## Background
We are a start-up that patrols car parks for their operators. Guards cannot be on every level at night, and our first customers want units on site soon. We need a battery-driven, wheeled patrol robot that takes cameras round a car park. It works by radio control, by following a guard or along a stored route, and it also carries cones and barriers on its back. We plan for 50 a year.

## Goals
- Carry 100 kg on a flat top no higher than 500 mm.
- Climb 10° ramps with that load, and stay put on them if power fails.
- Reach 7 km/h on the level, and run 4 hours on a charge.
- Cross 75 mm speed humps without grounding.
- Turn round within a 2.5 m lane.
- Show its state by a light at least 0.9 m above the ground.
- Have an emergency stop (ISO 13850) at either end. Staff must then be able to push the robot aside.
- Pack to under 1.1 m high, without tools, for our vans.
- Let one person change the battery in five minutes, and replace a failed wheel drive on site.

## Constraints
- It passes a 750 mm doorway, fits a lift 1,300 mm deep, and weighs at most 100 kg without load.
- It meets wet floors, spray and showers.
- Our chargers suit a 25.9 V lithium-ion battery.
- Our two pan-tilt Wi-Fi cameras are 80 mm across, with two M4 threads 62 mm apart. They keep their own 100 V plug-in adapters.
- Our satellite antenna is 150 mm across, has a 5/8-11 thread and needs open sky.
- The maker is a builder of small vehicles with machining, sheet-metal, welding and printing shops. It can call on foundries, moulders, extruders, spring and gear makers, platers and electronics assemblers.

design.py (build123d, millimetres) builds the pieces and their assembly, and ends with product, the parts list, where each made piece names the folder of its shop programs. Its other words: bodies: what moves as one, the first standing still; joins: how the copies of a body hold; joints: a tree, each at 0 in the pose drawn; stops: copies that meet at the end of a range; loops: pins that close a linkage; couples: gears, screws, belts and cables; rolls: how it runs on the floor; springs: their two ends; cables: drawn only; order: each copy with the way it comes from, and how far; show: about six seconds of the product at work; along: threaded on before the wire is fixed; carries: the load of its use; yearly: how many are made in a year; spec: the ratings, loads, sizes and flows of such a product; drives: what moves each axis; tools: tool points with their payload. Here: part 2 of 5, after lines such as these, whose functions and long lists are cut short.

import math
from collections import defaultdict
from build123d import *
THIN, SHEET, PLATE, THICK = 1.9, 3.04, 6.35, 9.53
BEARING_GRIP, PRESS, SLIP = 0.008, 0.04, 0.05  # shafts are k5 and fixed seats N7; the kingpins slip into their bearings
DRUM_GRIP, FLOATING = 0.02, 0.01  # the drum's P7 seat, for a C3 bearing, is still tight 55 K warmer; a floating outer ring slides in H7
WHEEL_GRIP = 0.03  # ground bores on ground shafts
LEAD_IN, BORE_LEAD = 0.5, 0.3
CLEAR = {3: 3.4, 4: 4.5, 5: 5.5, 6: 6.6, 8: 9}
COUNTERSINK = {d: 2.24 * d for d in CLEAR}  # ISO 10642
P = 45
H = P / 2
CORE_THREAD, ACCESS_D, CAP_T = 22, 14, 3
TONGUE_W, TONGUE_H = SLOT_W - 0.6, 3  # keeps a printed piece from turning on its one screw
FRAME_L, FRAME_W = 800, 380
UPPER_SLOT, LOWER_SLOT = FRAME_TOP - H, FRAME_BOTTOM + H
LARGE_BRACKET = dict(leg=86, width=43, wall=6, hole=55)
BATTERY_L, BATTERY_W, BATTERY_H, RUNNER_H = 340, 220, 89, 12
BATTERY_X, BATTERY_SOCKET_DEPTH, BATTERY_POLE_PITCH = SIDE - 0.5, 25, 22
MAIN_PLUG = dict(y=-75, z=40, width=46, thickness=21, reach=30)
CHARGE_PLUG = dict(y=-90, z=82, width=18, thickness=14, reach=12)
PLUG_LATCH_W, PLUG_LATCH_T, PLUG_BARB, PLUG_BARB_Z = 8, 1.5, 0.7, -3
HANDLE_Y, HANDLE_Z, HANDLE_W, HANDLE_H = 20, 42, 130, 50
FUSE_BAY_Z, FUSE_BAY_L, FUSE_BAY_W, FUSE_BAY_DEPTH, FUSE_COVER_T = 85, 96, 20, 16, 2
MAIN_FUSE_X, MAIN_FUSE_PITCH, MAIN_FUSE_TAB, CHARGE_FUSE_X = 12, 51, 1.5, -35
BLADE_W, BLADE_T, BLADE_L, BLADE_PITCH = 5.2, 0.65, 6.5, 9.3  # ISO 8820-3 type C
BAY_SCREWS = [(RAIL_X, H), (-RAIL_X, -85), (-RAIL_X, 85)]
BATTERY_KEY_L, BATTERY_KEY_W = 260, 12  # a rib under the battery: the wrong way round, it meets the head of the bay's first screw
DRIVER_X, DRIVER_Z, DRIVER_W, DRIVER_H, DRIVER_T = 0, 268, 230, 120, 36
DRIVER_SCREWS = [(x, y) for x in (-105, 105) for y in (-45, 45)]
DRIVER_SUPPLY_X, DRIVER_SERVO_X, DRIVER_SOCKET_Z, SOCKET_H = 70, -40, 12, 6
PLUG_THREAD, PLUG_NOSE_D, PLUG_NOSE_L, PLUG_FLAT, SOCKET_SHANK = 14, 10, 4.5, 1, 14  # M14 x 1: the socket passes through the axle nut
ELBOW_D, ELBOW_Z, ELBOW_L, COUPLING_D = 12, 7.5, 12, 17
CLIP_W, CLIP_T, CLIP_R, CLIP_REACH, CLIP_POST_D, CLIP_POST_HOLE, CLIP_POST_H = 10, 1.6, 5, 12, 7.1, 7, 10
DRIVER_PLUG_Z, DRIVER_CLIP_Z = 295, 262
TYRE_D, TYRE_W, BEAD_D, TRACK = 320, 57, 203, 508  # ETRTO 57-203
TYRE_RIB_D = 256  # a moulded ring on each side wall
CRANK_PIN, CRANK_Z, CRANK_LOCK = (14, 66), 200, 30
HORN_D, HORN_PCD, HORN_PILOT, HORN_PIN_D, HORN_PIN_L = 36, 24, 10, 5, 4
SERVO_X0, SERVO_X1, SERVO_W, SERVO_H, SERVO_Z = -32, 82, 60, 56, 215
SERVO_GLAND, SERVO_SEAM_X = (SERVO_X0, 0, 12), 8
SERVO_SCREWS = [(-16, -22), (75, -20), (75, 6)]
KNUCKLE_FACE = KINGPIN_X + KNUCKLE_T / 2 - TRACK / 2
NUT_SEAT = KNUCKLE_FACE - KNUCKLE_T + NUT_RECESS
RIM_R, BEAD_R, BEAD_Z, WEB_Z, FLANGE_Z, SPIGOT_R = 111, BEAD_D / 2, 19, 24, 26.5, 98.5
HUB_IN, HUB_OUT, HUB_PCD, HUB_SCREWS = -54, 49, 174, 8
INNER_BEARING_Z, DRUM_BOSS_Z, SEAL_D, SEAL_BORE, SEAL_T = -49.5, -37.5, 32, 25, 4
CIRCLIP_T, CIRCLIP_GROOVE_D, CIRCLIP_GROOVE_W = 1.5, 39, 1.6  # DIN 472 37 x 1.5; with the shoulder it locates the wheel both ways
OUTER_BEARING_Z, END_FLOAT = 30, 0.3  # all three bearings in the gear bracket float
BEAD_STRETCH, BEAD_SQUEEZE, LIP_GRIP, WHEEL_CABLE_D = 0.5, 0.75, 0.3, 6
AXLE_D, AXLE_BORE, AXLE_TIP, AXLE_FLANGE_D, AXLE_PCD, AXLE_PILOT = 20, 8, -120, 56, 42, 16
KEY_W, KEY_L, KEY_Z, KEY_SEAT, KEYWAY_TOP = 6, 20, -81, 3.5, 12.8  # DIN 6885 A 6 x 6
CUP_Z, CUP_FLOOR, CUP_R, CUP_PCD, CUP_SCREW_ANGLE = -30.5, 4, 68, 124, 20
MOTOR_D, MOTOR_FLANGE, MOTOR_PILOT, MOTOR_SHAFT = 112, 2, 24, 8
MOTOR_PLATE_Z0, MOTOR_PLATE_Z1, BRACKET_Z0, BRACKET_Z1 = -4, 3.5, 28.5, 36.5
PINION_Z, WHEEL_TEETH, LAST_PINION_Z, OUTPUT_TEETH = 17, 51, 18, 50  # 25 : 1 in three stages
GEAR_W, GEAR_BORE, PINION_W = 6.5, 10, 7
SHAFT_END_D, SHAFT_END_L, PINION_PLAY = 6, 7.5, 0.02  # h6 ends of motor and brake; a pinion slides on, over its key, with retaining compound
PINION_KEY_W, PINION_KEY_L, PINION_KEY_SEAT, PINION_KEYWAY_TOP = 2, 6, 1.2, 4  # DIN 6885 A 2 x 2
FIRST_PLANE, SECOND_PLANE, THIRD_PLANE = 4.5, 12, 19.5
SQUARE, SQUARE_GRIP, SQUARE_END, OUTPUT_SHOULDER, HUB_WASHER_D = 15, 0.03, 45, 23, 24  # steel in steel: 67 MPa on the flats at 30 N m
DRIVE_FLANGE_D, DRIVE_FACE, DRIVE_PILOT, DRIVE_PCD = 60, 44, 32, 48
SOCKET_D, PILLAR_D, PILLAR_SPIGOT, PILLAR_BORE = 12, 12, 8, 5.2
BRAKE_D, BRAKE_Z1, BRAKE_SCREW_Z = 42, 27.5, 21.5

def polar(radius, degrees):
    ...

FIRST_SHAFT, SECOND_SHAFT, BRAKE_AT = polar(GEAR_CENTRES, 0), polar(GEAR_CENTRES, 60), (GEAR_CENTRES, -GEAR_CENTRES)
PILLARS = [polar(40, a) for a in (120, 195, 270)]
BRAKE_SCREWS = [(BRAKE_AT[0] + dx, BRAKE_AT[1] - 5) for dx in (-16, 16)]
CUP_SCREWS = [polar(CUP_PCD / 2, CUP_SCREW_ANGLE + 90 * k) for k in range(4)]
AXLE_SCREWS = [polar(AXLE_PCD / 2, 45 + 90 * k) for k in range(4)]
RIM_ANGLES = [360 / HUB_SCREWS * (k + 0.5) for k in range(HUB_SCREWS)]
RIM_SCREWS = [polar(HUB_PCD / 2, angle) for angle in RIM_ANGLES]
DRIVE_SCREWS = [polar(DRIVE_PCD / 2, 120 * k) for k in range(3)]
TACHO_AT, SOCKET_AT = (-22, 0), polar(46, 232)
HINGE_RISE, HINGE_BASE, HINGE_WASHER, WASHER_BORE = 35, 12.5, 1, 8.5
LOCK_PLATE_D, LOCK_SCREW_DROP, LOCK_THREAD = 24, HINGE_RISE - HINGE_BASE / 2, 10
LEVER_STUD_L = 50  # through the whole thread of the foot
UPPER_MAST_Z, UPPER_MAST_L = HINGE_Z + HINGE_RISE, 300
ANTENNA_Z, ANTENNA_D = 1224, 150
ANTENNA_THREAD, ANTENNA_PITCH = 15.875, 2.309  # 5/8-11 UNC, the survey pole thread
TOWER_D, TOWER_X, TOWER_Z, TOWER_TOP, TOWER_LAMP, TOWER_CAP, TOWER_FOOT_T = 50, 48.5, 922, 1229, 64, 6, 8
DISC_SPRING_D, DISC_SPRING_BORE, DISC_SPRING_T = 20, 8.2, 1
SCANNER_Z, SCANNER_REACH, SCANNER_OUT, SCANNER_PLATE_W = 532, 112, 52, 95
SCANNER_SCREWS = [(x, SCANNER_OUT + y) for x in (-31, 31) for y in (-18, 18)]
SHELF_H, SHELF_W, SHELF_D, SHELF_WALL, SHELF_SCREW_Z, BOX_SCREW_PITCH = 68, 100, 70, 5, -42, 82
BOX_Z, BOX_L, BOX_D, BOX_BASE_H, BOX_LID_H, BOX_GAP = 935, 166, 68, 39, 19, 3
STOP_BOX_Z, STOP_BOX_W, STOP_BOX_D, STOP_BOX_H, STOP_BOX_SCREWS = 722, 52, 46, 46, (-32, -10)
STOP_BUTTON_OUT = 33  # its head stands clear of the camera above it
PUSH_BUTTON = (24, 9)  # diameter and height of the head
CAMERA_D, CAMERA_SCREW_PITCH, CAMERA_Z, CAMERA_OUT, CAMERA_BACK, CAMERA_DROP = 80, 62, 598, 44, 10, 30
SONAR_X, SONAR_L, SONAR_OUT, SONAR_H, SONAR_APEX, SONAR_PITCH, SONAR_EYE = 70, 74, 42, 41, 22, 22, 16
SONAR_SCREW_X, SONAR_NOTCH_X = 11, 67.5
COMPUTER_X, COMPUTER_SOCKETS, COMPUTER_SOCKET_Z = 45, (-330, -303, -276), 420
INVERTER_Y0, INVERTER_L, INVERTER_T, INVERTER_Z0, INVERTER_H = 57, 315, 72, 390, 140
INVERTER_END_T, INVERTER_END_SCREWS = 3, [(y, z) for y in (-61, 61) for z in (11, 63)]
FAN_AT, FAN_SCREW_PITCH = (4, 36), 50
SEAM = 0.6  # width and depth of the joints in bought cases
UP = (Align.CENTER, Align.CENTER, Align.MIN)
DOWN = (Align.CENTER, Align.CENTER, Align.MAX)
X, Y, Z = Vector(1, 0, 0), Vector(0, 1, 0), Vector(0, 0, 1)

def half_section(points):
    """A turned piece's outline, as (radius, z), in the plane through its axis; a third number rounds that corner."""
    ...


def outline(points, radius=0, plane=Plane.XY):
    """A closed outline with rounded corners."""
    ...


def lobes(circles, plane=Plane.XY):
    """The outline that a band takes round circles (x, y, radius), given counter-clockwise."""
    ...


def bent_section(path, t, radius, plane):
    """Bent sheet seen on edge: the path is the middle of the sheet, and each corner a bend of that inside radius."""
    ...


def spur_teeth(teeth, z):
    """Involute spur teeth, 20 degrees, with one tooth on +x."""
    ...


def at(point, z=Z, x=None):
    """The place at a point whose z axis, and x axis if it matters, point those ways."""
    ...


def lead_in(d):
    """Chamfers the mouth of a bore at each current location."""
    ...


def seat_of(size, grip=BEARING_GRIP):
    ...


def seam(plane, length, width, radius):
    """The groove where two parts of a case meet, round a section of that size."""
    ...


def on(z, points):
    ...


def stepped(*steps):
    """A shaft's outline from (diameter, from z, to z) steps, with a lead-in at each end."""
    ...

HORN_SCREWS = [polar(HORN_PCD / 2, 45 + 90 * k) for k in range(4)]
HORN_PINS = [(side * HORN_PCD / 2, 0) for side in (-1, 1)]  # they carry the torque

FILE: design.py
def make_servo_case():
    """The underside is at z = 0 and the output on the z axis."""
    with BuildPart() as case:
        with Locations(((SERVO_X0 + SERVO_X1) / 2, 0)):
            Box(SERVO_X1 - SERVO_X0, SERVO_W, SERVO_H, align=UP)
        fillet(case.edges().filter_by(Axis.Z), 7)
        fillet(case.edges().group_by(Axis.Z)[-1], 5)
        add(seam(Plane(((SERVO_X0 + SERVO_X1) / 2, 0, SERVO_H - 10)), SERVO_X1 - SERVO_X0, SERVO_W, 7 - SEAM), mode=Mode.SUBTRACT)
        with Locations((SERVO_SEAM_X, 0)):  # between the gear housing and the motor's cover
            with GridLocations(0, SERVO_W, 1, 2):
                Box(SEAM, 2 * SEAM, SERVO_H - 10, align=UP, mode=Mode.SUBTRACT)
        with Locations(at(SERVO_GLAND, -X)):
            Cylinder(6, 8, align=UP)
        Hole(7 + SLIP, 20)
        with Locations(*SERVO_SCREWS):
            Hole(2.5, 12)
    return case.part


HORN_Z = CRANK_Z + PLATE - SERVO_Z


def make_servo_output():
    with BuildPart() as output:
        revolve(half_section([(0, HORN_Z - 2), (HORN_PILOT / 2, HORN_Z - 2), (HORN_PILOT / 2, HORN_Z), (HORN_D / 2, HORN_Z), (HORN_D / 2, -SLIP), (7, -SLIP), (7, 19.9), (0, 19.9)]), Axis.Z)
        with Locations(*on(HORN_Z, HORN_SCREWS)):
            Hole(2, 7.5)
        with Locations(*on(HORN_Z, HORN_PINS)):
            Cylinder(HORN_PIN_D / 2 - 0.015, HORN_PIN_L, align=DOWN)
    return output.part


# ================================================================ hub wheel
def make_tyre():
    """Drawn free: its bead is stretched over the seat, and squeezed between the flanges."""
    r, shoulder, bore, bead = TYRE_D / 2, (151, 21.5), BEAD_R - BEAD_STRETCH, BEAD_Z + BEAD_SQUEEZE
    with BuildPart() as tyre:
        with BuildSketch(Plane.XZ):
            with BuildLine():
                Polyline((RIM_R + 0.2, -22), (RIM_R - 3, -bead), (bore, -bead), (bore, bead), (RIM_R - 3, bead), (RIM_R + 0.2, 22))
                for side in (-1, 1):
                    ThreePointArc((RIM_R + 0.2, side * 22), (131, side * TYRE_W / 2), (shoulder[0], side * shoulder[1]))
                ThreePointArc((shoulder[0], -shoulder[1]), (r, 0), shoulder)
            make_face()
            with Locations(*[(TYRE_RIB_D / 2, side * (TYRE_W / 2 - 0.7)) for side in (-1, 1)]):
                Circle(1.2)
            with Locations((r, -4.5), (r, 4.5), (r - 2.5, -12), (r - 2.5, 12)):
                Rectangle(5, 2, mode=Mode.SUBTRACT)
        revolve(axis=Axis.Z)
        for side, start in ((1, 0), (-1, 4.5)):
            with PolarLocations(r - 6, 40, start):
                with Locations(Location((0, 0, side * 19.5), (0, -side * 41, 0))):
                    Box(7, 5, 12, mode=Mode.SUBTRACT)
    return tyre.part


def rim_web(side):
    """As cast, from the dome's foot out to the flange."""
    return [(79, side * WEB_Z, 3), (103, side * WEB_Z, 3), (106, side * FLANGE_Z, 3)]


def rim_flange(side):
    """As turned, over the flange to the bead seat."""
    return [(RIM_R, side * FLANGE_Z), (RIM_R, side * 22), (RIM_R - 3, side * BEAD_Z), (BEAD_R, side * BEAD_Z)]


INNER_BORE, INNER_SEAT, INNER_W = seat_of("6904", DRUM_GRIP)
INNER_BEARING_TOP = INNER_BEARING_Z + INNER_W
DRUM_DOME = [(40, HUB_IN), (78.5, -37, 6), *rim_web(-1)]
DRUM_RIM = [*rim_flange(-1), (BEAD_R, 15), (SPIGOT_R, 15), (SPIGOT_R, BEAD_Z - LEAD_IN), (SPIGOT_R - LEAD_IN, BEAD_Z)]
DRUM_INSIDE = [(76.5, BEAD_Z), (76.5, -BEAD_Z), (74.5, -21, 3), (74, -33.5, 3), (39, -49, 6), (28, -49, 3), (27.5, DRUM_BOSS_Z)]
DRUM_BORE = [(INNER_SEAT / 2 + BORE_LEAD, DRUM_BOSS_Z), (INNER_SEAT / 2, DRUM_BOSS_Z - BORE_LEAD), (INNER_SEAT / 2, INNER_BEARING_Z), (SEAL_D / 2, INNER_BEARING_Z), (SEAL_D / 2, HUB_IN)]
DRUM_MOUTH_R, RIM_THREAD, SPOT_FACE_D, SPOT_FACE = 95, 14, 9.5, 1.5


def drum_hollow():
    """The room under the bead seat, between the ribs that take the rim screws."""
    with BuildPart() as hollow:
        with BuildSketch(Plane.XY.offset(BEAD_Z + 3)) as mouth:
            Circle(DRUM_MOUTH_R)
            with PolarLocations(HUB_PCD / 2 + 10, HUB_SCREWS, RIM_ANGLES[0]):
                SlotCenterToCenter(20, 13, mode=Mode.SUBTRACT)
            fillet([v for v in mouth.vertices() if math.hypot(v.X, v.Y) > DRUM_MOUTH_R - 0.01 and abs(v.Y) > 1], 5)
        extrude(amount=-2 * BEAD_Z - 3, taper=1.5)
        fillet(hollow.edges().group_by(Axis.Z)[0], 2.5)
    return hollow.part


def make_hub_drum():
    with BuildPart() as drum:
        revolve(half_section(DRUM_DOME + DRUM_RIM + DRUM_INSIDE + DRUM_BORE), Axis.Z)
        add(drum_hollow(), mode=Mode.SUBTRACT)
        with Locations((0, 0, INNER_BEARING_TOP)):
            Cylinder(CIRCLIP_GROOVE_D / 2, CIRCLIP_GROOVE_W, align=UP, mode=Mode.SUBTRACT)
        with Locations(*on(BEAD_Z, RIM_SCREWS)):
            CounterBoreHole(2.5, CLEAR[5] / 2, BEAD_Z + WEB_Z - RIM_THREAD)
    return drum.part


OUTER_BORE, OUTER_SEAT, OUTER_W = seat_of("6804", -FLOATING)
WASHER_RECESS_D, COVER_LIP_Z, OUTER_BEARING_TOP = HUB_WASHER_D + 1, 15.2, OUTER_BEARING_Z + OUTER_W
COVER_DOME = [(50, HUB_OUT), (78.5, 36, 6), *rim_web(1)]
COVER_RIM = [*rim_flange(1), (BEAD_R, COVER_LIP_Z)]
COVER_JOINT = [(SPIGOT_R + 0.03 + LEAD_IN, COVER_LIP_Z), (SPIGOT_R + 0.03, COVER_LIP_Z + LEAD_IN), (SPIGOT_R + 0.03, BEAD_Z)]
COVER_INSIDE = [(74.5, BEAD_Z), (74, 33.4, 3), (48, 43.5, 6), (DRIVE_FLANGE_D / 2 + 4, 43.5)]
COVER_SEAT = [(DRIVE_FLANGE_D / 2 + 3, DRIVE_FACE), (DRIVE_PILOT / 2 + LEAD_IN, DRIVE_FACE), (DRIVE_PILOT / 2, DRIVE_FACE + LEAD_IN), (DRIVE_PILOT / 2, HUB_OUT)]


def make_hub_cover():
    with BuildPart() as cover:
        revolve(half_section([*COVER_DOME, *COVER_RIM, *COVER_JOINT, *COVER_INSIDE, *COVER_SEAT]), Axis.Z)
        with Locations(*on(HUB_OUT, DRIVE_SCREWS)):
            CounterSinkHole(CLEAR[5] / 2, COUNTERSINK[5] / 2, HUB_OUT - DRIVE_FACE + 1, 90)
        with Locations(*on(FLANGE_Z, RIM_SCREWS)):
            CounterBoreHole(CLEAR[5] / 2, SPOT_FACE_D / 2, FLANGE_Z - WEB_Z + SPOT_FACE)
    return cover.part


DRIVE_BACK = OUTER_BEARING_TOP + 0.8  # only its shoulder bears on the bearing's inner ring
DRIVE_PILOT_R = (DRIVE_PILOT - 0.03) / 2
DRIVE_FLANGE = [(0, OUTER_BEARING_TOP), (OUTPUT_SHOULDER / 2, OUTER_BEARING_TOP), (OUTPUT_SHOULDER / 2, DRIVE_BACK), (DRIVE_FLANGE_D / 2, DRIVE_BACK), (DRIVE_FLANGE_D / 2, DRIVE_FACE),
                (DRIVE_PILOT_R, DRIVE_FACE), (DRIVE_PILOT_R, HUB_OUT - LEAD_IN), (DRIVE_PILOT_R - LEAD_IN, HUB_OUT), (0, HUB_OUT)]


def make_drive_flange():
    """Pressed on the output gear's square. The cover is piloted on it, and screwed to it."""
    with BuildPart() as flange:
        revolve(half_section(DRIVE_FLANGE), Axis.Z)
        with Locations((0, 0, HUB_OUT)):
            Hole(WASHER_RECESS_D / 2, HUB_OUT - SQUARE_END)
        Box(SQUARE - SQUARE_GRIP, SQUARE - SQUARE_GRIP, 2 * HUB_OUT, mode=Mode.SUBTRACT)
        with Locations(*DRIVE_SCREWS):
            Hole(2.5)
    return flange.part


def make_hub_washer():
    """Draws the drive flange and the bearing onto the output gear."""
    with BuildPart() as washer:
        Cylinder(HUB_WASHER_D / 2, HUB_OUT - SQUARE_END, align=UP)
        with Locations((0, 0, HUB_OUT - SQUARE_END)):
            CounterSinkHole(CLEAR[6] / 2, COUNTERSINK[6] / 2, counter_sink_angle=90)
    return washer.part


def make_circlip():
    r, lug = CIRCLIP_GROOVE_D / 2, 16.5
    with BuildPart() as clip:
        with BuildSketch():
            Circle(r)
            with Locations((0.6, 0)):
                Circle(r - 3, mode=Mode.SUBTRACT)
            with Locations(polar(lug, -20), polar(lug, 20)):
                Circle(2.5)
                Circle(1.25, mode=Mode.SUBTRACT)
            Rectangle(r + 1, 7, align=(Align.MIN, Align.CENTER), mode=Mode.SUBTRACT)
        extrude(amount=CIRCLIP_T)
    return clip.part


AXLE_SHOULDER, AXLE_RELIEF_D = NUT_SEAT + 1, 13.8
AXLE_FLANGE_Z = DRUM_BOSS_Z + 1
STUB_AXLE = stepped((16, AXLE_TIP, AXLE_SHOULDER - 3), (AXLE_RELIEF_D, AXLE_SHOULDER - 3, AXLE_SHOULDER), (AXLE_D - 0.03, AXLE_SHOULDER, INNER_BEARING_Z - 2),
                    (INNER_BORE + BEARING_GRIP, INNER_BEARING_Z, INNER_BEARING_TOP), (24, INNER_BEARING_TOP, AXLE_FLANGE_Z), (AXLE_FLANGE_D, AXLE_FLANGE_Z, CUP_Z), (AXLE_PILOT - 0.03, CUP_Z, CUP_Z + 3))


def key_seat():
    with BuildSketch(Plane.YZ.offset(AXLE_D / 2 - KEY_SEAT)) as seat:
        with Locations((0, KEY_Z)):
            SlotOverall(KEY_L, KEY_W, rotation=90)
    return seat.sketch


def make_stub_axle():
    with BuildPart() as axle:
        revolve(half_section(STUB_AXLE), Axis.Z)
        Hole(AXLE_BORE / 2)
        with Locations(*on(CUP_Z, AXLE_SCREWS)):
            Hole(2.5, CUP_Z - AXLE_FLANGE_Z)
        extrude(key_seat(), KEY_W, dir=X, mode=Mode.SUBTRACT)
    return axle.part


def make_key(width, length):
    with BuildPart() as key:
        with BuildSketch():
            SlotOverall(length - 0.1, width - 0.02)
        extrude(amount=width)
    return key.part


COLLAR = [(AXLE_D / 2 + SLIP, KNUCKLE_FACE), (21, KNUCKLE_FACE), (25, KNUCKLE_FACE + 4), (25, HUB_IN - 1), (SEAL_BORE / 2, HUB_IN - 1), (SEAL_BORE / 2, INNER_BEARING_Z - LEAD_IN),
          (SEAL_BORE / 2 - LEAD_IN, INNER_BEARING_Z), (AXLE_D / 2 + SLIP + BORE_LEAD, INNER_BEARING_Z), (AXLE_D / 2 + SLIP, INNER_BEARING_Z - BORE_LEAD)]


def make_axle_collar():
    with BuildPart() as collar:
        revolve(half_section(COLLAR), Axis.Z)
    return collar.part


def make_lip_seal():
    with BuildPart() as seal:
        r, bore = SEAL_D / 2 + 0.1, SEAL_BORE / 2 - LIP_GRIP
        revolve(half_section([(r, 0), (r, SEAL_T), (r - 1.2, SEAL_T), (r - 1.2, 1.2), (bore + 2, 1.2), (bore + 1.2, 3.5), (bore, 3.5), (bore, 2.5), (bore + 1, 0)]), Axis.Z)
    return seal.part


def make_cable_bush():
    """Grips the lead where it leaves the stub axle for the motor."""
    return make_ring(WHEEL_CABLE_D, AXLE_BORE + 0.4, 12)


CUP_TOP = MOTOR_PLATE_Z0 - MOTOR_FLANGE
CUP_THREAD = 13
CUP_VENT_D, CUP_VENTS = 20, [polar(42, 45 * k) for k in range(8)]  # the air in the drum reaches the motor's back
MOTOR_CUP = [(AXLE_PILOT / 2, CUP_Z), (CUP_R - 2, CUP_Z), (CUP_R, CUP_Z + 2), (CUP_R, CUP_TOP), (MOTOR_D / 2 + LEAD_IN, CUP_TOP), (MOTOR_D / 2, CUP_TOP - LEAD_IN),
             (MOTOR_D / 2, CUP_Z + CUP_FLOOR), (AXLE_PILOT / 2, CUP_Z + CUP_FLOOR)]


def make_motor_cup():
    with BuildPart() as cup:
        revolve(half_section(MOTOR_CUP), Axis.Z)
        with Locations(*on(CUP_Z + CUP_FLOOR, AXLE_SCREWS)):
            CounterSinkHole(CLEAR[5] / 2, COUNTERSINK[5] / 2, CUP_FLOOR, 90)
        with Locations(*CUP_VENTS):
            Hole(CUP_VENT_D / 2)
        with Locations(*on(CUP_TOP, CUP_SCREWS)):
            CounterBoreHole(2.1, 2.5, CUP_THREAD, CUP_THREAD + 3)
    return cup.part


MOTOR_BACK, MOTOR_ROOM = CUP_Z + CUP_FLOOR + 0.5, (-24.5, -11.5)
ARMATURE_Z = -16.5
MOTOR_POLES = 8  # plus and minus brushes stand one pole apart


def make_motor_case():
    """Flat brushed motor; its socket passes the brake and tachometer leads on to its own cable."""
    with BuildPart() as case:
        r = MOTOR_D / 2 - 0.03
        revolve(half_section([(0, MOTOR_BACK), (r - 1, MOTOR_BACK), (r, MOTOR_BACK + 1), (r, CUP_TOP), (CUP_R, CUP_TOP), (CUP_R, MOTOR_PLATE_Z0), (MOTOR_PILOT / 2 - 0.02, MOTOR_PLATE_Z0),
                              (MOTOR_PILOT / 2 - 0.02, 2), (MOTOR_SHAFT / 2 + SLIP, 2), (MOTOR_SHAFT / 2 + SLIP, MOTOR_ROOM[1]), (r - 3, MOTOR_ROOM[1]), (r - 3, MOTOR_ROOM[0]), (0, MOTOR_ROOM[0])]), Axis.Z)
        with Locations((*SOCKET_AT, MOTOR_PLATE_Z0)):
            Cylinder(SOCKET_D / 2 - 0.5, 11, align=UP)
        with Locations(*CUP_SCREWS):
            Hole(CLEAR[5] / 2)
    return case.part


def make_motor_magnets():
    with BuildPart() as magnets:
        revolve(half_section([(26, MOTOR_ROOM[0]), (50, MOTOR_ROOM[0]), (50, MOTOR_ROOM[0] + 1), (26, MOTOR_ROOM[0] + 1)]), Axis.Z)
        with Locations((0, 0, MOTOR_ROOM[0])):
            with PolarLocations(38, MOTOR_POLES):
                Cylinder(11, 7, align=UP)
    return magnets.part


def make_brush_gear():
    with BuildPart() as brushes:
        revolve(half_section([(8, MOTOR_ROOM[0]), (23, MOTOR_ROOM[0]), (23, MOTOR_ROOM[0] + 2), (8, MOTOR_ROOM[0] + 2)]), Axis.Z)
        with Locations((0, 0, MOTOR_ROOM[0])):
            for angle in (0, 360 / MOTOR_POLES):
                with PolarLocations(15, 2, angle):
                    Box(10, 6, ARMATURE_Z - MOTOR_ROOM[0] - SLIP, align=UP)
    return brushes.part


PINION_SEAT = FIRST_PLANE - (PINION_W - GEAR_W) / 2
PINION_KEY = at((SHAFT_END_D / 2 - PINION_KEY_SEAT, 0, PINION_SEAT + PINION_W / 2), X, Z)


def keyed_shaft(back, shoulder):
    """The shaft of motor or brake, whose end steps down at that shoulder to take a pinion."""
    r, end = SHAFT_END_D / 2, math.copysign(1, shoulder - back)
    tip = shoulder + end * SHAFT_END_L
    with BuildPart() as shaft:
        revolve(half_section([(0, back), (MOTOR_SHAFT / 2, back), (MOTOR_SHAFT / 2, shoulder), (r, shoulder), (r, tip - end * BORE_LEAD), (r - BORE_LEAD, tip), (0, tip)]), Axis.Z)
        with BuildSketch(Plane(PINION_KEY)):
            SlotOverall(PINION_KEY_L, PINION_KEY_W)
        extrude(amount=PINION_KEY_W, mode=Mode.SUBTRACT)
    return shaft.part


def make_armature():
    with BuildPart() as armature:
        with Locations((0, 0, ARMATURE_Z)):
            Cylinder(51, 4.9, align=UP)
        add(keyed_shaft(MOTOR_ROOM[0] + SLIP, PINION_SEAT))
    return armature.part


def make_brake_body():
    """Spring-applied brake with its own shaft, about that axis. Its two legs stand in bored seats, which set the pinion's centre distance."""
    feet = [(x - BRAKE_AT[0], y - BRAKE_AT[1]) for x, y in BRAKE_SCREWS]
    with BuildPart() as brake:
        r = MOTOR_SHAFT / 2 + SLIP
        revolve(half_section([(r, SECOND_PLANE), (BRAKE_D / 2, SECOND_PLANE), (BRAKE_D / 2, BRAKE_Z1), (0, BRAKE_Z1), (0, 25), (r, 25), (r, 17.05), (12.5, 17.05), (12.5, 13.95), (r, 13.95)]), Axis.Z)
        with Locations(*on(MOTOR_PLATE_Z1 - PILLAR_SINK, feet)):
            Cylinder((PILLAR_SPIGOT - 0.03) / 2, SECOND_PLANE - MOTOR_PLATE_Z1 + PILLAR_SINK, align=UP)
        chamfer(brake.edges().group_by(Axis.Z)[0], BORE_LEAD)
        with Locations(*on(BRAKE_Z1, feet)):
            CounterBoreHole(CLEAR[4] / 2, 3.75, BRAKE_Z1 - BRAKE_SCREW_Z)
    return brake.part


def make_brake_disc():
    with BuildPart() as disc:
        add(keyed_shaft(PINION_SEAT + 20, PINION_SEAT + PINION_W))
        with Locations((0, 0, 14)):
            Cylinder(12, 3, align=UP)
    return disc.part


def make_tachometer():
    """Two Hall elements, a quarter of a tooth apart, count the motor pinion's teeth and tell which way it turns."""
    with BuildPart() as sensor:
        with Locations((3, 0)):
            Box(17, 12, 7, align=UP)
        Hole(CLEAR[3] / 2)
    return sensor.part


SHAFT_BORE, SHAFT_SEAT, SHAFT_W = seat_of("698")
SHAFT_FLOAT_SEAT, SHAFT_FLOAT_DEPTH = seat_of("698", -FLOATING)[1], SHAFT_W + END_FLOAT
SHAFT_RELIEF, OUTER_RELIEF, PILLAR_SINK, MOTOR_PLATE_R = 15, 28, 2, 70
OUTER_SEAT_DEPTH = BRACKET_Z1 - OUTER_BEARING_Z + END_FLOAT


def make_motor_plate():
    with BuildPart() as plate:
        with Locations((0, 0, MOTOR_PLATE_Z0)):
            Cylinder(MOTOR_PLATE_R, MOTOR_PLATE_Z1 - MOTOR_PLATE_Z0, align=UP)
        Hole(MOTOR_PILOT / 2)
        with Locations(*on(MOTOR_PLATE_Z1, [FIRST_SHAFT, SECOND_SHAFT])):
            CounterBoreHole(SHAFT_RELIEF / 2, SHAFT_SEAT / 2, SHAFT_W)
            lead_in(SHAFT_SEAT)
        for points, d in ((PILLARS, 5), (BRAKE_SCREWS, 4)):
            with Locations(*on(MOTOR_PLATE_Z1, points)):
                CounterBoreHole(d / 2, PILLAR_SPIGOT / 2, PILLAR_SINK)
        for points, d in ((CUP_SCREWS, CLEAR[5]), ([TACHO_AT], 3), ([SOCKET_AT], SOCKET_D)):
            with Locations(*points):
                Hole(d / 2)
    return plate.part


def gear_bracket_outline():
    return lobes([(*FIRST_SHAFT, 14), (*SECOND_SHAFT, 14), *[(*p, 9) for p in PILLARS]], Plane.XY.offset(BRACKET_Z0))


def make_gear_bracket():
    with BuildPart() as bracket:
        extrude(gear_bracket_outline(), BRACKET_Z1 - BRACKET_Z0, dir=Z)
        with Locations((0, 0, BRACKET_Z1)):
            CounterBoreHole(OUTER_RELIEF / 2, OUTER_SEAT / 2, OUTER_SEAT_DEPTH)
            lead_in(OUTER_SEAT)
        with Locations(*[at((*p, BRACKET_Z0), -Z) for p in (FIRST_SHAFT, SECOND_SHAFT)]):
            CounterBoreHole(SHAFT_RELIEF / 2, SHAFT_FLOAT_SEAT / 2, SHAFT_FLOAT_DEPTH)
            lead_in(SHAFT_FLOAT_SEAT)
        with Locations(*[at((*p, BRACKET_Z0), -Z) for p in PILLARS]):
            CounterBoreHole(CLEAR[5] / 2, PILLAR_SPIGOT / 2, PILLAR_SINK)
    return bracket.part


PILLAR = stepped((PILLAR_SPIGOT - 0.03, MOTOR_PLATE_Z1 - PILLAR_SINK + 0.2, MOTOR_PLATE_Z1), (PILLAR_D, MOTOR_PLATE_Z1, BRACKET_Z0), (PILLAR_SPIGOT - 0.03, BRACKET_Z0, BRACKET_Z0 + PILLAR_SINK - 0.2))


def make_pillar():
    with BuildPart() as pillar:
        revolve(half_section(PILLAR), Axis.Z)
        Hole(PILLAR_BORE / 2)
    return pillar.part


PINION_BORE = SHAFT_END_D + PINION_PLAY


def make_pinion():
    """The keyway lies under a tooth."""
    with BuildPart() as pinion:
        extrude(spur_teeth(PINION_Z, 0), PINION_W, dir=Z)
        Hole(PINION_BORE / 2)
        with Locations((0, 0, PINION_W), at((0, 0, 0), -Z)):
            lead_in(PINION_BORE)
        Box(PINION_KEYWAY_TOP, PINION_KEY_W, PINION_W, align=(Align.MIN, Align.CENTER, Align.MIN), mode=Mode.SUBTRACT)
    return pinion.part


LIGHTENING_D, LIGHTENING_PCD = 9, 29


def make_gear_wheel():
    with BuildPart() as wheel:
        extrude(spur_teeth(WHEEL_TEETH, 0), GEAR_W, dir=Z)
        Hole(GEAR_BORE / 2)
        with Locations((0, 0, GEAR_W), at((0, 0, 0), -Z)):
            lead_in(GEAR_BORE)
        with PolarLocations(LIGHTENING_PCD / 2, 6):
            Hole(LIGHTENING_D / 2)
    return wheel.part


FIRST_TEETH = (FIRST_PLANE + GEAR_W, THIRD_PLANE - 0.5 - END_FLOAT)
SECOND_TEETH = (SECOND_PLANE + GEAR_W, BRACKET_Z0 - 0.5)
OUTPUT_TEETH_Z = (THIRD_PLANE, BRACKET_Z0 - 0.5)


def layshaft_outline(span, d):
    """Journal, seat for the wheel, pinion of diameter d, shoulder, journal."""
    journal = SHAFT_BORE + BEARING_GRIP
    return stepped((journal, MOTOR_PLATE_Z1 - SHAFT_W, MOTOR_PLATE_Z1), (GEAR_BORE + WHEEL_GRIP, MOTOR_PLATE_Z1, span[0]), (d, *span), (GEAR_BORE, span[1], BRACKET_Z0), (journal, BRACKET_Z0, BRACKET_Z0 + SHAFT_W))


def make_layshaft(teeth, span):
    with BuildPart() as shaft:
        revolve(half_section(layshaft_outline(span, GEAR_BORE + 2)), Axis.Z)
        extrude(spur_teeth(teeth, span[0]), span[1] - span[0], dir=Z)
    return shaft.part


def make_first_shaft():
    return make_layshaft(PINION_Z, FIRST_TEETH)


def make_second_shaft():
    return make_layshaft(LAST_PINION_Z, SECOND_TEETH)


SQUARE_Z, OUTPUT_END, OUTPUT_THREAD = OUTER_BEARING_TOP - 0.3, SQUARE_END - 0.3, 13


def make_output_gear():
    with BuildPart() as gear:
        extrude(spur_teeth(OUTPUT_TEETH, THIRD_PLANE), OUTPUT_TEETH_Z[1] - THIRD_PLANE, dir=Z)
        revolve(half_section([(0, THIRD_PLANE), (OUTPUT_SHOULDER / 2, THIRD_PLANE), (OUTPUT_SHOULDER / 2, OUTER_BEARING_Z), ((OUTER_BORE + BEARING_GRIP) / 2, OUTER_BEARING_Z), ((OUTER_BORE + BEARING_GRIP) / 2, OUTPUT_END - LEAD_IN),
                              (OUTER_BORE / 2 - LEAD_IN, OUTPUT_END), (0, OUTPUT_END)]), Axis.Z)
        with BuildSketch(Plane.XY.offset(SQUARE_Z)):
            Circle(OUTER_BORE)
            Rectangle(SQUARE, SQUARE, mode=Mode.SUBTRACT)
        extrude(amount=SQUARE, mode=Mode.SUBTRACT)
        with Locations((0, 0, OUTPUT_END)):
            CounterBoreHole(2.5, 3, OUTPUT_THREAD)
    return gear.part


# ================================================================ masts
HINGE_EAR, HINGE_SEAT = HINGE_RISE - HINGE_BASE - 0.1, -HINGE_RISE + 4.5


def hinge_ear():
    with BuildSketch(Plane.YZ.offset(HINGE_WASHER / 2)) as ear:
        with Locations((0, HINGE_EAR)):
            Rectangle(P, HINGE_EAR + HINGE_RISE, align=(Align.CENTER, Align.MAX))
        fillet(ear.vertices().sort_by_distance((P, P))[0], HINGE_EAR)
    return ear.sketch


def make_hinge_half(pivot_d):
    """About the pivot. The ear's square corner stops the mast upright, and its base stops it folded."""
    with BuildPart() as half:
        with Locations((0, 0, -HINGE_RISE)):
            Box(P, P, HINGE_BASE, align=UP)
        extrude(hinge_ear(), H - HINGE_WASHER / 2, dir=X)
        with Locations((0, 0, HINGE_EAR)):
            CounterBoreHole(CLEAR[8] / 2, ACCESS_D / 2, HINGE_EAR - HINGE_SEAT)
        with Locations(at((0, 0, 0), X)):
            Hole(pivot_d / 2)
    return half.part


def make_hinge_foot():
    with BuildPart() as foot:
        add(make_hinge_half(8))
        with Locations(at((-H, 0, -LOCK_SCREW_DROP), -X)):
            CounterBoreHole(1.65, 2, LOCK_THREAD, LOCK_THREAD + 2.5)
    return foot.part


def make_hinge_head():
    return make_hinge_half(8.1)


def make_friction_washer():
    with BuildPart() as washer:
        Cylinder(20, HINGE_WASHER)
        Hole(WASHER_BORE / 2)
    return washer.part


def make_lock_plate():
    """Lies between the head and the disc springs, and is screwed to the foot: the folding mast can't drag the lever round."""
    with BuildPart() as plate:
        extrude(lobes([(0, 0, LOCK_PLATE_D / 2), (0, -LOCK_SCREW_DROP, HINGE_BASE / 2)]), THIN, dir=Z)
        Hole(WASHER_BORE / 2)
        with Locations((0, -LOCK_SCREW_DROP)):
            Hole(CLEAR[4] / 2)
    return plate.part


def make_disc_spring():
    """Drawn pressed flat. With the lever eased a quarter turn, a pair still keeps the mast from falling."""
    return make_ring(DISC_SPRING_BORE, DISC_SPRING_D, DISC_SPRING_T)


def make_clamp_lever():
    with BuildPart() as lever:
        Cylinder(4, LEVER_STUD_L, align=DOWN)
        Cylinder(7, 10, align=UP)
        with Locations((0, 0, 10)):
            Cylinder(9.5, 20, align=UP)
        fillet(lever.edges().sort_by(Axis.Z)[-1], 3)
        with Locations(at((0, 0, 20), (*polar(1, 0), math.tan(math.radians(20))))):
            Cone(6.5, 5, 64, align=UP)
    return lever.part


POST_H = ANTENNA_Z - UPPER_MAST_Z - UPPER_MAST_L
POST_D, POST_RELIEFS = 25, ((6.3, -2.5, 0), (12.8, POST_H, POST_H + 4))
ANTENNA_POST = stepped((8, -18, POST_RELIEFS[0][1]), POST_RELIEFS[0], (POST_D, 0, POST_H), POST_RELIEFS[1], (ANTENNA_THREAD, POST_RELIEFS[1][2], POST_H + 18))


def make_antenna_post():
    with BuildPart() as post:
        revolve(half_section(ANTENNA_POST), Axis.Z)
    return post.part


def make_antenna_base():
    with BuildPart() as base:
        r = ANTENNA_D / 2
        revolve(half_section([(0, 0), (17, 0), (19, 9), (48, 17), (r - 4, 27), (r - 2, 31), (0, 31)]), Axis.Z)
        Hole(ANTENNA_THREAD / 2, 21)
    return base.part


def make_antenna_dome():
    with BuildPart() as dome:
        r = ANTENNA_D / 2
        with BuildSketch(Plane.XZ):
            with BuildLine():
                Polyline((0, 57), (0, 31), (r, 31), (r, 35))
                TangentArc((0, 57), (r, 35), tangent=(1, 0))
            make_face()
        revolve(axis=Axis.Z)
    return dome.part


def make_tower_foot():
    with BuildPart() as foot:
        Cylinder(TOWER_D / 2, TOWER_FOOT_T, align=UP)
        Hole(CLEAR[8] / 2)
    return foot.part


TOWER_BODY = TOWER_TOP - TOWER_Z - 3 * TOWER_LAMP - TOWER_CAP
TOWER_RIBS = 40  # the fluted tier under the lamps


def make_tower_body():
    with BuildPart() as body:
        Cylinder(TOWER_D / 2, TOWER_BODY, align=UP)
        chamfer(body.edges().sort_by(Axis.Z)[-1], 0.8)
        with Locations((0, 0, TOWER_BODY - TOWER_RIBS)):
            add(make_ring(TOWER_D - 2 * SEAM, TOWER_D + 1, SEAM), mode=Mode.SUBTRACT)
        with Locations((0, 0, TOWER_BODY - TOWER_RIBS / 2)):
            with PolarLocations(TOWER_D / 2, 16):
                Box(2, 2.5, TOWER_RIBS - 10, mode=Mode.SUBTRACT)
        Hole(4, 18)
    return body.part


def make_tower_lamp():
    with BuildPart() as lamp:
        r = TOWER_D / 2
        revolve(half_section([(0, 0), (r - 1, 0), (r - 1, 1), (r, 2), (r, TOWER_LAMP - 9), (r - 0.8, TOWER_LAMP - 8), (r, TOWER_LAMP - 7), (r, TOWER_LAMP - 1), (r - 1, TOWER_LAMP), (0, TOWER_LAMP)]), Axis.Z)
    return lamp.part


def make_tower_cap():
    with BuildPart() as cap:
        Cylinder(TOWER_D / 2, TOWER_CAP, align=UP)
        fillet(cap.edges().sort_by(Axis.Z)[-1], 3)
    return cap.part


BESIDE_MAST = H + 3.5  # from a mast's middle to the cables that run down it
MAST_CORNERS = [(x * (H - 3), y * (H - 3), 3) for x, y in ((-1, -1), (1, -1), (1, 1), (-1, 1))]
TOWER_BUNDLE = [MAST_CORNERS[0], (TOWER_X, 0, TOWER_D / 2), MAST_CORNERS[3]]
FRONT_BUNDLE = [*MAST_CORNERS[:2], (BESIDE_MAST, 0, 2.5), (25, 10.5, 2), MAST_CORNERS[2], (-8, 26.5, 2.5), MAST_CORNERS[3]]
REAR_BUNDLE = [*MAST_CORNERS[:2], (BESIDE_MAST, 0, 2.5), *MAST_CORNERS[2:], (-25, 0, 1.5)]

def make_cable_tie(bundle, head):
    """Drawn tight round a mast and what it holds to it."""
    t, w = 1.2, 4.8
    with BuildPart() as tie:
        for grow, mode in ((t, Mode.ADD), (0, Mode.SUBTRACT)):
            extrude(lobes([(x, y, r + grow) for x, y, r in bundle]), w, dir=Z, mode=mode)
        with Locations(Rot(0, 0, head) * Pos(H + 2.5, -10, w / 2)):
            Box(5, 7, 7)
    return tie.part


def make_scanner_plate():
    """y runs out from the mast's face."""
    w = SCANNER_PLATE_W / 2
    with BuildPart() as plate:
        with BuildSketch():
            with BuildLine():
                Polyline((w, 76), (w, 24), (H, 0), (-H, 0), (-w, 24), (-w, 76))
                ThreePointArc((-w, 76), (0, SCANNER_REACH), (w, 76))
            make_face()
        extrude(amount=THICK, dir=Z)
        with Locations((0, LARGE_BRACKET["hole"])):
            Hole(4)
        with Locations(*SCANNER_SCREWS):
            Hole(2)
    return plate.part


def make_scanner():
    with BuildPart() as scanner:
        with BuildSketch():
            RectangleRounded(72, 52, 4)
        extrude(amount=5)
        with BuildSketch():
            RectangleRounded(50, 50, 6)
        extrude(amount=26)
        revolve(half_section([(0, 26), (23.5, 26), (23.5, 32), (22, 33), (20, 54), (21, 54), (20, 60), (18, 62), (0, 62)]), Axis.Z)
        with Locations(*[(x, y - SCANNER_OUT) for x, y in SCANNER_SCREWS]):
            Hole(CLEAR[4] / 2)
    return scanner.part


BOX_SCREWS = [(side * BOX_SCREW_PITCH / 2, 0) for side in (-1, 1)]
BOX_OUT = BOX_D / 2 + BOX_GAP


def make_switch_shelf():
    """y runs out from the mast's face, and the top is at z = 0."""
    w = SHELF_WALL
    with BuildPart() as shelf:
        for width, depth, z in ((P, 18, -SHELF_H), (64, SHELF_D - 4, -w)):
            with BuildSketch(Plane.XY.offset(z)):
                Rectangle(width, depth, align=(Align.CENTER, Align.MIN))
        loft()
        with Locations((0, w, -SHELF_H + w)):
            Box(28, SHELF_D, SHELF_H, align=(Align.CENTER, Align.MIN, Align.MIN), mode=Mode.SUBTRACT)
        with BuildSketch():
            with Locations((0, BOX_OUT)):
                RectangleRounded(SHELF_W, BOX_D, 4)
        extrude(amount=-w)
        with Locations((0, 0, SHELF_SCREW_Z - 17), (0, 0, SHELF_SCREW_Z + 30)):
            Box(TONGUE_W, TONGUE_H, 14, align=(Align.CENTER, Align.MAX, Align.CENTER))
        with Locations(at((0, 0, SHELF_SCREW_Z), Y)):
            Hole(CLEAR[8] / 2, w + 1)
        with Locations(*[(x, BOX_OUT) for x, _ in BOX_SCREWS]):
            Hole(CLEAR[5] / 2, w + 1)
    return shelf.part


BUTTONS, BOX_GLAND = (-48, -16, 16, 48), (66, 0)  # the stop button comes first, and the brake release last
LID_SCREWS = [(x * (BOX_L / 2 - 8), y * (BOX_D / 2 - 8), BOX_LID_H - 0.5) for x in (-1, 1) for y in (-1, 1)]


def make_switch_box():
    with BuildPart() as base:
        with BuildSketch():
            RectangleRounded(BOX_L, BOX_D, 6)
        extrude(amount=BOX_BASE_H)
        with BuildSketch(Plane.XY.offset(14)):
            RectangleRounded(BOX_L - 6, BOX_D - 6, 4)
        extrude(amount=BOX_BASE_H, mode=Mode.SUBTRACT)
        with BuildSketch():
            with Locations(BOX_GLAND):
                RegularPolygon(11, 6)
        extrude(amount=-5)
        with Locations(BOX_GLAND):
            Cylinder(8, 20, align=DOWN)
        with Locations(*BOX_SCREWS):
            Hole(2.5, 12)
    return base.part


def make_switch_box_lid():
    with BuildPart() as lid:
        with BuildSketch():
            RectangleRounded(BOX_L, BOX_D, 6)
        extrude(amount=BOX_LID_H)
        fillet(lid.edges().group_by(Axis.Z)[-1], 2)
        with BuildSketch():
            RectangleRounded(BOX_L - 6, BOX_D - 6, 4)
        extrude(amount=BOX_LID_H - 3, mode=Mode.SUBTRACT)
        with Locations(*LID_SCREWS):
            Hole(3.5, 1.5)
        with Locations(*[(x, 0) for x in BUTTONS]):
            Hole(11)  # 22 mm control unit holes
    return lid.part


def make_stop_box():
    """y runs out from the mast's face."""
    with BuildPart() as box:
        with Locations((0, STOP_BOX_D / 2 + 2)):
            add(case(STOP_BOX_W, STOP_BOX_D, STOP_BOX_H, 4))
        add(seam(Plane((0, STOP_BOX_D / 2 + 2, STOP_BOX_H - 14)), STOP_BOX_W, STOP_BOX_D, 4 - SEAM), mode=Mode.SUBTRACT)
        with Locations((0, 1.5, STOP_BOX_H - 4)):
            Box(20, 3, STOP_BOX_H + 36, align=DOWN)
        with Locations((0, STOP_BUTTON_OUT, STOP_BOX_H)):
            Hole(11, 40)
        with Locations(*[at((0, 0, z), Y) for z in STOP_BOX_SCREWS]):
            Hole(CLEAR[5] / 2, 4)
    return box.part


def make_button(head_d, head_h):
    with BuildPart() as button:
        r = head_d / 2
        revolve(half_section([(0, -40), (11, -40), (11, 0), (14.5, 0), (14.5, 5), (r, 5.5), (r, head_h - 2), (r - 2, head_h), (0, head_h)]), Axis.Z)
    return button.part


def make_release_switch():
    """While its key is held over against the spring, all four brakes are off up to 2 km/h, and the robot can be pushed."""
    with BuildPart() as switch:
        add(make_button(*PUSH_BUTTON))
        with Locations((0, 0, PUSH_BUTTON[1])):
            Box(2, 8, 16, align=DOWN, mode=Mode.SUBTRACT)
    return switch.part


CAMERA_SCREWS = [(0, side * CAMERA_SCREW_PITCH / 2) for side in (-1, 1)]
CAMERA_HEAD_Z, CAMERA_HEAD_R, CAMERA_FACE, CAMERA_PAN = 80, 38, 27, 35


CAMERA_SHELF_W = CAMERA_D - 2
CAMERA_SHELF_PATH = [(SHEET / 2, -CAMERA_DROP - 15), (SHEET / 2, -SHEET / 2), (CAMERA_OUT + 30, -SHEET / 2)]


def make_camera_shelf():
    """x runs out from the mast's face, and the top is at z = 0."""
    with BuildPart() as shelf:
        extrude(bent_section(CAMERA_SHELF_PATH, SHEET, SHEET, Plane.XZ), CAMERA_SHELF_W / 2, both=True)
        with Locations(at((0, CAMERA_BACK, -CAMERA_DROP), X)):
            Hole(CLEAR[8] / 2, SHEET + 1)
        with Locations(*[(CAMERA_OUT, y) for _, y in CAMERA_SCREWS]):
            Hole(CLEAR[4] / 2, SHEET + 1)
    return shelf.part


def make_camera_disc():
    with BuildPart() as disc:
        Cylinder(CAMERA_D / 2, SHEET, align=UP)
        Hole(CLEAR[8] / 2)
        with Locations(*CAMERA_SCREWS):
            Hole(CLEAR[4] / 2)
    return disc.part


CAMERA_EYE = at((0, 0, CAMERA_HEAD_Z), (*polar(1, CAMERA_PAN - 90), 0))


def make_camera():
    with BuildPart() as camera:
        r = CAMERA_D / 2
        with BuildSketch(Plane.XZ):
            with BuildLine():
                Polyline((0, 50), (0, 6), (9, 6), (9, 0), (r - 3, 0))
                ThreePointArc((r - 3, 0), (r, 22), (26, 50))
                Line((26, 50), (0, 50))
            make_face()
        revolve(axis=Axis.Z)
        with Locations((0, 0, CAMERA_HEAD_Z)):
            Sphere(CAMERA_HEAD_R)
        with Locations(CAMERA_EYE * Pos(0, 0, CAMERA_FACE)):
            Cylinder(CAMERA_HEAD_R, 20, align=UP, mode=Mode.SUBTRACT)
        with Locations(*CAMERA_SCREWS):
            Hole(2, 10)
    return camera.part


def make_camera_face():
    with BuildPart() as face:
        with BuildSketch(Plane.XZ):
            with BuildLine():
                Polyline((7, 9), (6, 7), (0, 7), (0, 0), (24, 0))
                RadiusArc((24, 0), (7, 9), -CAMERA_HEAD_R)
            make_face()
        revolve(axis=Axis.Z)
        with Locations((0, 13, 9)):
            Hole(1.5, 4)  # status lamp
    return face.part


SONAR_PLAN = [(0, 0), (SONAR_L, 0), (SONAR_L, -8), (SONAR_APEX, -SONAR_OUT), (0, -30)]
SONAR_FACE = at(((SONAR_L + SONAR_APEX) / 2, (-8 - SONAR_OUT) / 2, 0), (SONAR_OUT - 8, SONAR_APEX - SONAR_L, 0), (SONAR_L - SONAR_APEX, SONAR_OUT - 8, 0))
SONAR_WALL, SONAR_SEAT = 3, 6


def make_sonar_housing():
    """Its back lies on the end member at y = 0; turned over, it serves the other side."""
    w = SONAR_WALL
    with BuildPart() as housing:
        extrude(outline(SONAR_PLAN, 2), SONAR_H / 2, both=True)
        extrude(outline([(20.5, 1), (SONAR_L - w, 1), (SONAR_L - w, -6.4), (20.5, -39.4)]), SONAR_H / 2 - w, both=True, mode=Mode.SUBTRACT)
        with Locations((w / 2, 0), (SONAR_L - w / 2, 0)):
            Box(w, 2 * TONGUE_H, TONGUE_W)
        with Locations(SONAR_FACE):
            with GridLocations(SONAR_PITCH, 0, 2, 1):
                Hole(SONAR_EYE / 2 + 0.2, 8)
        with Locations(at((SONAR_SCREW_X, -SONAR_OUT, 0), -Y)):
            CounterBoreHole(CLEAR[8] / 2, ACCESS_D / 2, SONAR_OUT - SONAR_SEAT)
        with Locations((SONAR_NOTCH_X, 0, 0)):
            Box(6, 10, 2 * SONAR_H, mode=Mode.SUBTRACT)  # cable notch
    return housing.part


def make_sonar():
    with BuildPart() as sonar:
        with Locations((0, 0, -9)):
            Box(41, 20, 1.6, align=DOWN)
            with GridLocations(SONAR_PITCH, 0, 2, 1):
                Cylinder(SONAR_EYE / 2, 10, align=UP)
        with Locations((0, 0, 1)):
            with GridLocations(SONAR_PITCH, 0, 2, 1):
                Hole(SONAR_EYE / 2 - 3, 2)
    return sonar.part


# ================================================================ bought electrics: each lies on z = 0
def case(length, width, height, radius=3):
    with BuildPart() as box:
        with BuildSketch():
            RectangleRounded(length, width, radius)
        extrude(amount=height)
        fillet(box.edges().group_by(Axis.Z)[-1], radius / 2)
    return box.part


def keyed_socket():
    with BuildPart() as socket:
        extrude(outline([(-9, -5), (9, -5), (9, 2), (6, 5), (-6, 5), (-9, 2)]), SOCKET_H, dir=Z)
    return socket.part


def battery_socket(plug):
    return at((0, plug["y"], plug["z"]), X, Z)


def plug_shroud(plug, play=0):
    """Two cut corners key it."""
    w, t = plug["width"] / 2 + play, plug["thickness"] / 2 + play
    return outline([(3 - w, -t), (w - 3, -t), (w, 3 - t), (w, t), (-w, t), (-w, 3 - t)])


def make_battery_plug(plug):
    """z = 0 is the battery's face. The contacts of both halves lie deep in their shrouds, and a thumb frees the latch."""
    t, root = plug["thickness"] / 2, 4 - BATTERY_SOCKET_DEPTH
    length, flush = plug["reach"] - root, (Align.CENTER, Align.MAX, Align.MIN)
    with BuildPart() as shell:
        for amount in (plug["reach"], -BATTERY_SOCKET_DEPTH):
            extrude(plug_shroud(plug), amount, dir=Z)
        chamfer(shell.edges().group_by(Axis.Z)[0], 1)
        with Locations((0, t, root)):
            Box(PLUG_LATCH_W + 2, 3 * PLUG_LATCH_T, length, align=flush, mode=Mode.SUBTRACT)
            Box(PLUG_LATCH_W, PLUG_LATCH_T, length, align=flush)
        extrude(outline([(t, PLUG_BARB_Z - 3), (t + PLUG_BARB, PLUG_BARB_Z), (t, PLUG_BARB_Z)], plane=Plane.YZ), PLUG_LATCH_W / 2, both=True)
    return shell.part


FUSE_BAY = at((0, 0, FUSE_BAY_Z), X, Y)
FUSE_COVER_SCREWS = [(side * (FUSE_BAY_L / 2 + 5), 0) for side in (-1, 1)]
MAIN_FUSE, CHARGE_FUSE = (FUSE_BAY * Pos(x, 0, -FUSE_BAY_DEPTH) for x in (MAIN_FUSE_X, CHARGE_FUSE_X))
MAIN_FUSE_SCREWS = [MAIN_FUSE * Pos(side * MAIN_FUSE_PITCH / 2, 0) for side in (-1, 1)]
HANDLE_SCREWS = [at((0, HANDLE_Y + y * (HANDLE_W / 2 + 5), HANDLE_Z + z * (HANDLE_H / 2 - 5)), X) for y in (-1, 1) for z in (-1, 1)]
BATTERY_THREADS = [(4, 12, seat) for seat in HANDLE_SCREWS + [FUSE_BAY * Pos(*p) for p in FUSE_COVER_SCREWS]] + [(8, 13, seat) for seat in MAIN_FUSE_SCREWS]


def make_fuse_cover():
    with BuildPart() as cover:
        with BuildSketch():
            RectangleRounded(FUSE_BAY_L + 20, FUSE_BAY_W + 4, 3)
        extrude(amount=FUSE_COVER_T)
        with Locations(*FUSE_COVER_SCREWS):
            Hole(CLEAR[4] / 2)
    return cover.part


def make_main_fuse():
    with BuildPart() as fuse:
        add(case(29, 19, 11, 2))
        Box(MAIN_FUSE_PITCH + 17, 16, MAIN_FUSE_TAB, align=UP)
        with GridLocations(MAIN_FUSE_PITCH, 0, 2, 1):
            Hole(CLEAR[8] / 2)
    return fuse.part


def make_charge_fuse():
    with BuildPart() as fuse:
        add(case(19, 5, 12, 1))
        with GridLocations(BLADE_PITCH, 0, 2, 1):
            Box(BLADE_W, BLADE_T, BLADE_L, align=DOWN)
    return fuse.part


def make_battery():
    """x runs in from the handle's face, backwards."""
    with BuildPart() as battery:
        with Locations((-BATTERY_L / 2, 0, RUNNER_H)):
            Box(BATTERY_L, BATTERY_W, BATTERY_H, align=UP)
        fillet(battery.edges().filter_by(Axis.X), 6)
        with Locations((-BATTERY_L / 2, 0, 0)):
            with GridLocations(0, 170, 1, 2):
                Box(BATTERY_L, 20, RUNNER_H, align=UP)
        with Locations((-BATTERY_KEY_L / 2, -BAY_SCREWS[0][1], 0)):
            Box(BATTERY_KEY_L, BATTERY_KEY_W, RUNNER_H, align=UP)
        with BuildSketch(Plane.YZ):
            with Locations((HANDLE_Y, HANDLE_Z)):
                RectangleRounded(HANDLE_W, HANDLE_H, 6)
            with Locations((HANDLE_Y, HANDLE_Z + 10)):
                Rectangle(HANDLE_W, 14, mode=Mode.SUBTRACT)
        extrude(amount=-24, mode=Mode.SUBTRACT)
        with BuildSketch(Plane.YZ):  # the seam round the handle's plate
            with Locations((HANDLE_Y, HANDLE_Z)):
                RectangleRounded(HANDLE_W + 22, HANDLE_H + 7, 3)
                RectangleRounded(HANDLE_W + 22 - 2 * SEAM, HANDLE_H + 7 - 2 * SEAM, 3 - SEAM, mode=Mode.SUBTRACT)
        extrude(amount=-SEAM, mode=Mode.SUBTRACT)
        for d, depth, seat in BATTERY_THREADS:
            with Locations(seat):
                Cylinder(d / 2, depth, align=DOWN, mode=Mode.SUBTRACT)
        with Locations(CHARGE_FUSE):
            with GridLocations(BLADE_PITCH, 0, 2, 1):
                Box(BLADE_W, BLADE_T - PRESS, BLADE_L + 1, align=DOWN, mode=Mode.SUBTRACT)  # its contacts grip the blades
        with Locations(FUSE_BAY):
            Box(FUSE_BAY_L, FUSE_BAY_W, FUSE_BAY_DEPTH, align=DOWN, mode=Mode.SUBTRACT)
        for plug in (MAIN_PLUG, CHARGE_PLUG):
            extrude(battery_socket(plug) * plug_shroud(plug, 0.1), BATTERY_SOCKET_DEPTH, dir=-X, mode=Mode.SUBTRACT)
            with Locations(battery_socket(plug) * Pos(0, plug["thickness"] / 2, PLUG_BARB_Z + 0.1)):
                Box(PLUG_LATCH_W + 1, 2, 4, align=DOWN, mode=Mode.SUBTRACT)
    return battery.part


def driver_socket(side):
    """The mouth of a wheel's socket; x points the way that the cable leaves."""
    return at((side * (DRIVER_W / 2 + SOCKET_H), DRIVER_PLUG_Z - DRIVER_Z, DRIVER_SOCKET_Z), X * side, -Y)


def plug_nose(d, length):
    """Round, with a flat that keys it."""
    with BuildPart() as nose:
        Cylinder(d / 2, length, align=DOWN)
        with Locations((d - PLUG_FLAT, 0)):
            Box(d, d, 2 * length, mode=Mode.SUBTRACT)
    return nose.part


def socket_barrel():
    with BuildPart() as barrel:
        Cylinder(PLUG_THREAD / 2, SOCKET_H, align=DOWN)
        add(plug_nose(PLUG_NOSE_D + 0.1, PLUG_NOSE_L + 0.1), mode=Mode.SUBTRACT)
    return barrel.part


def make_wheel_socket():
    """Bonded into the stub axle's tip, which it seals. The motor's own lead is drawn out through it as the cup goes on; the insert is crimped to that outside, set in from the front and potted."""
    with BuildPart() as socket:
        add(socket_barrel())
        with Locations((0, 0, -SOCKET_H)):
            Cylinder((AXLE_BORE - SLIP) / 2, SOCKET_SHANK, align=DOWN)
        chamfer(socket.edges().sort_by(Axis.Z)[0], LEAD_IN)
    return socket.part


def make_wheel_plug():
    """One is moulded onto each end of a wheel's cable, which can be changed with the hub shut."""
    with BuildPart() as plug:
        Cylinder(ELBOW_D / 2, ELBOW_Z + 5.5, align=UP)
        fillet(plug.edges().sort_by(Axis.Z)[-1], 0.8)
        with Locations(at((0, 0, ELBOW_Z), X)):
            Cylinder(WHEEL_CABLE_D / 2 + 1.5, ELBOW_L, align=UP)
        add(plug_nose(PLUG_NOSE_D, PLUG_NOSE_L))
    return plug.part


def make_coupling_ring():
    """Captive on its plug, which it screws down onto the socket."""
    with BuildPart() as ring:
        r, low = COUPLING_D / 2, 1 - SOCKET_H
        revolve(half_section([(PLUG_THREAD / 2, low), (r, low), (r, 2), (ELBOW_D / 2, 2), (ELBOW_D / 2, 0), (PLUG_THREAD / 2, 0)]), Axis.Z)
        with PolarLocations(r, 12):
            Box(0.8, 1.5, 2 * SOCKET_H, mode=Mode.SUBTRACT)
    return ring.part


CLIP_EYE = (-CLIP_REACH, 0, CLIP_R)


def make_cable_clip():
    """About its screw, with the cable along y. Band and rubber liner are drawn as one."""
    with BuildPart() as clip:
        with Locations((-CLIP_REACH, 0)):
            Box(CLIP_REACH + CLIP_W / 2, CLIP_W, CLIP_T, align=(Align.MIN, Align.CENTER, Align.MIN))
        with Locations(at(CLIP_EYE, Y)):
            Cylinder(CLIP_R, CLIP_W)
            Hole(WHEEL_CABLE_D / 2)
        Hole(CLEAR[4] / 2)
    return clip.part


def make_motor_driver():
    with BuildPart() as driver:
        add(case(DRIVER_W, DRIVER_H, DRIVER_T))
        with Locations((0, 0, DRIVER_T - 12)):
            with GridLocations(0, 14, 1, 8):
                Box(DRIVER_W, 9, 12, align=UP, mode=Mode.SUBTRACT)
        with Locations(*[at((x, DRIVER_H / 2, DRIVER_SOCKET_Z), Y) for x in (DRIVER_SUPPLY_X, 0, DRIVER_SERVO_X)]):
            add(keyed_socket())
        with Locations(driver_socket(-1), driver_socket(1)):
            add(socket_barrel())
        with Locations(*DRIVER_SCREWS):
            Hole(2, 10)
    return driver.part


def make_computer():
    """Hangs by the ear on its back, at y = 0, which is level with the screws."""
    with BuildPart() as computer:
        with Locations((0, 47, 10)):
            add(case(180, 94, 56, 6))
        with Locations((0, 1, -9)):
            Box(160, 2, 22, align=UP)
        with Locations(*[at((-90, y + FRAME_L / 2 - P, COMPUTER_SOCKET_Z - LOWER_SLOT), -X) for y in COMPUTER_SOCKETS]):
            add(keyed_socket())
        with Locations(at((-60, 0, 0), Y), at((60, 0, 0), Y)):
            Hole(CLEAR[5] / 2, 3)
    return computer.part


INVERTER_END_HEADS = [at((end * INVERTER_L / 2, y, z), X * end) for end in (-1, 1) for y, z in INVERTER_END_SCREWS]
INVERTER_END_HEADS += [at((-INVERTER_L / 2, FAN_AT[0] + y * FAN_SCREW_PITCH / 2, FAN_AT[1] + z * FAN_SCREW_PITCH / 2), -X) for y in (-1, 1) for z in (-1, 1)]


def make_case_screw():
    """Only its sunk head is drawn."""
    with BuildPart() as head:
        Cylinder(3.5, 1.5, align=DOWN)
        with PolarLocations(0, 2, angular_range=180):
            Box(4, 0.8, 2, mode=Mode.SUBTRACT)
    return head.part
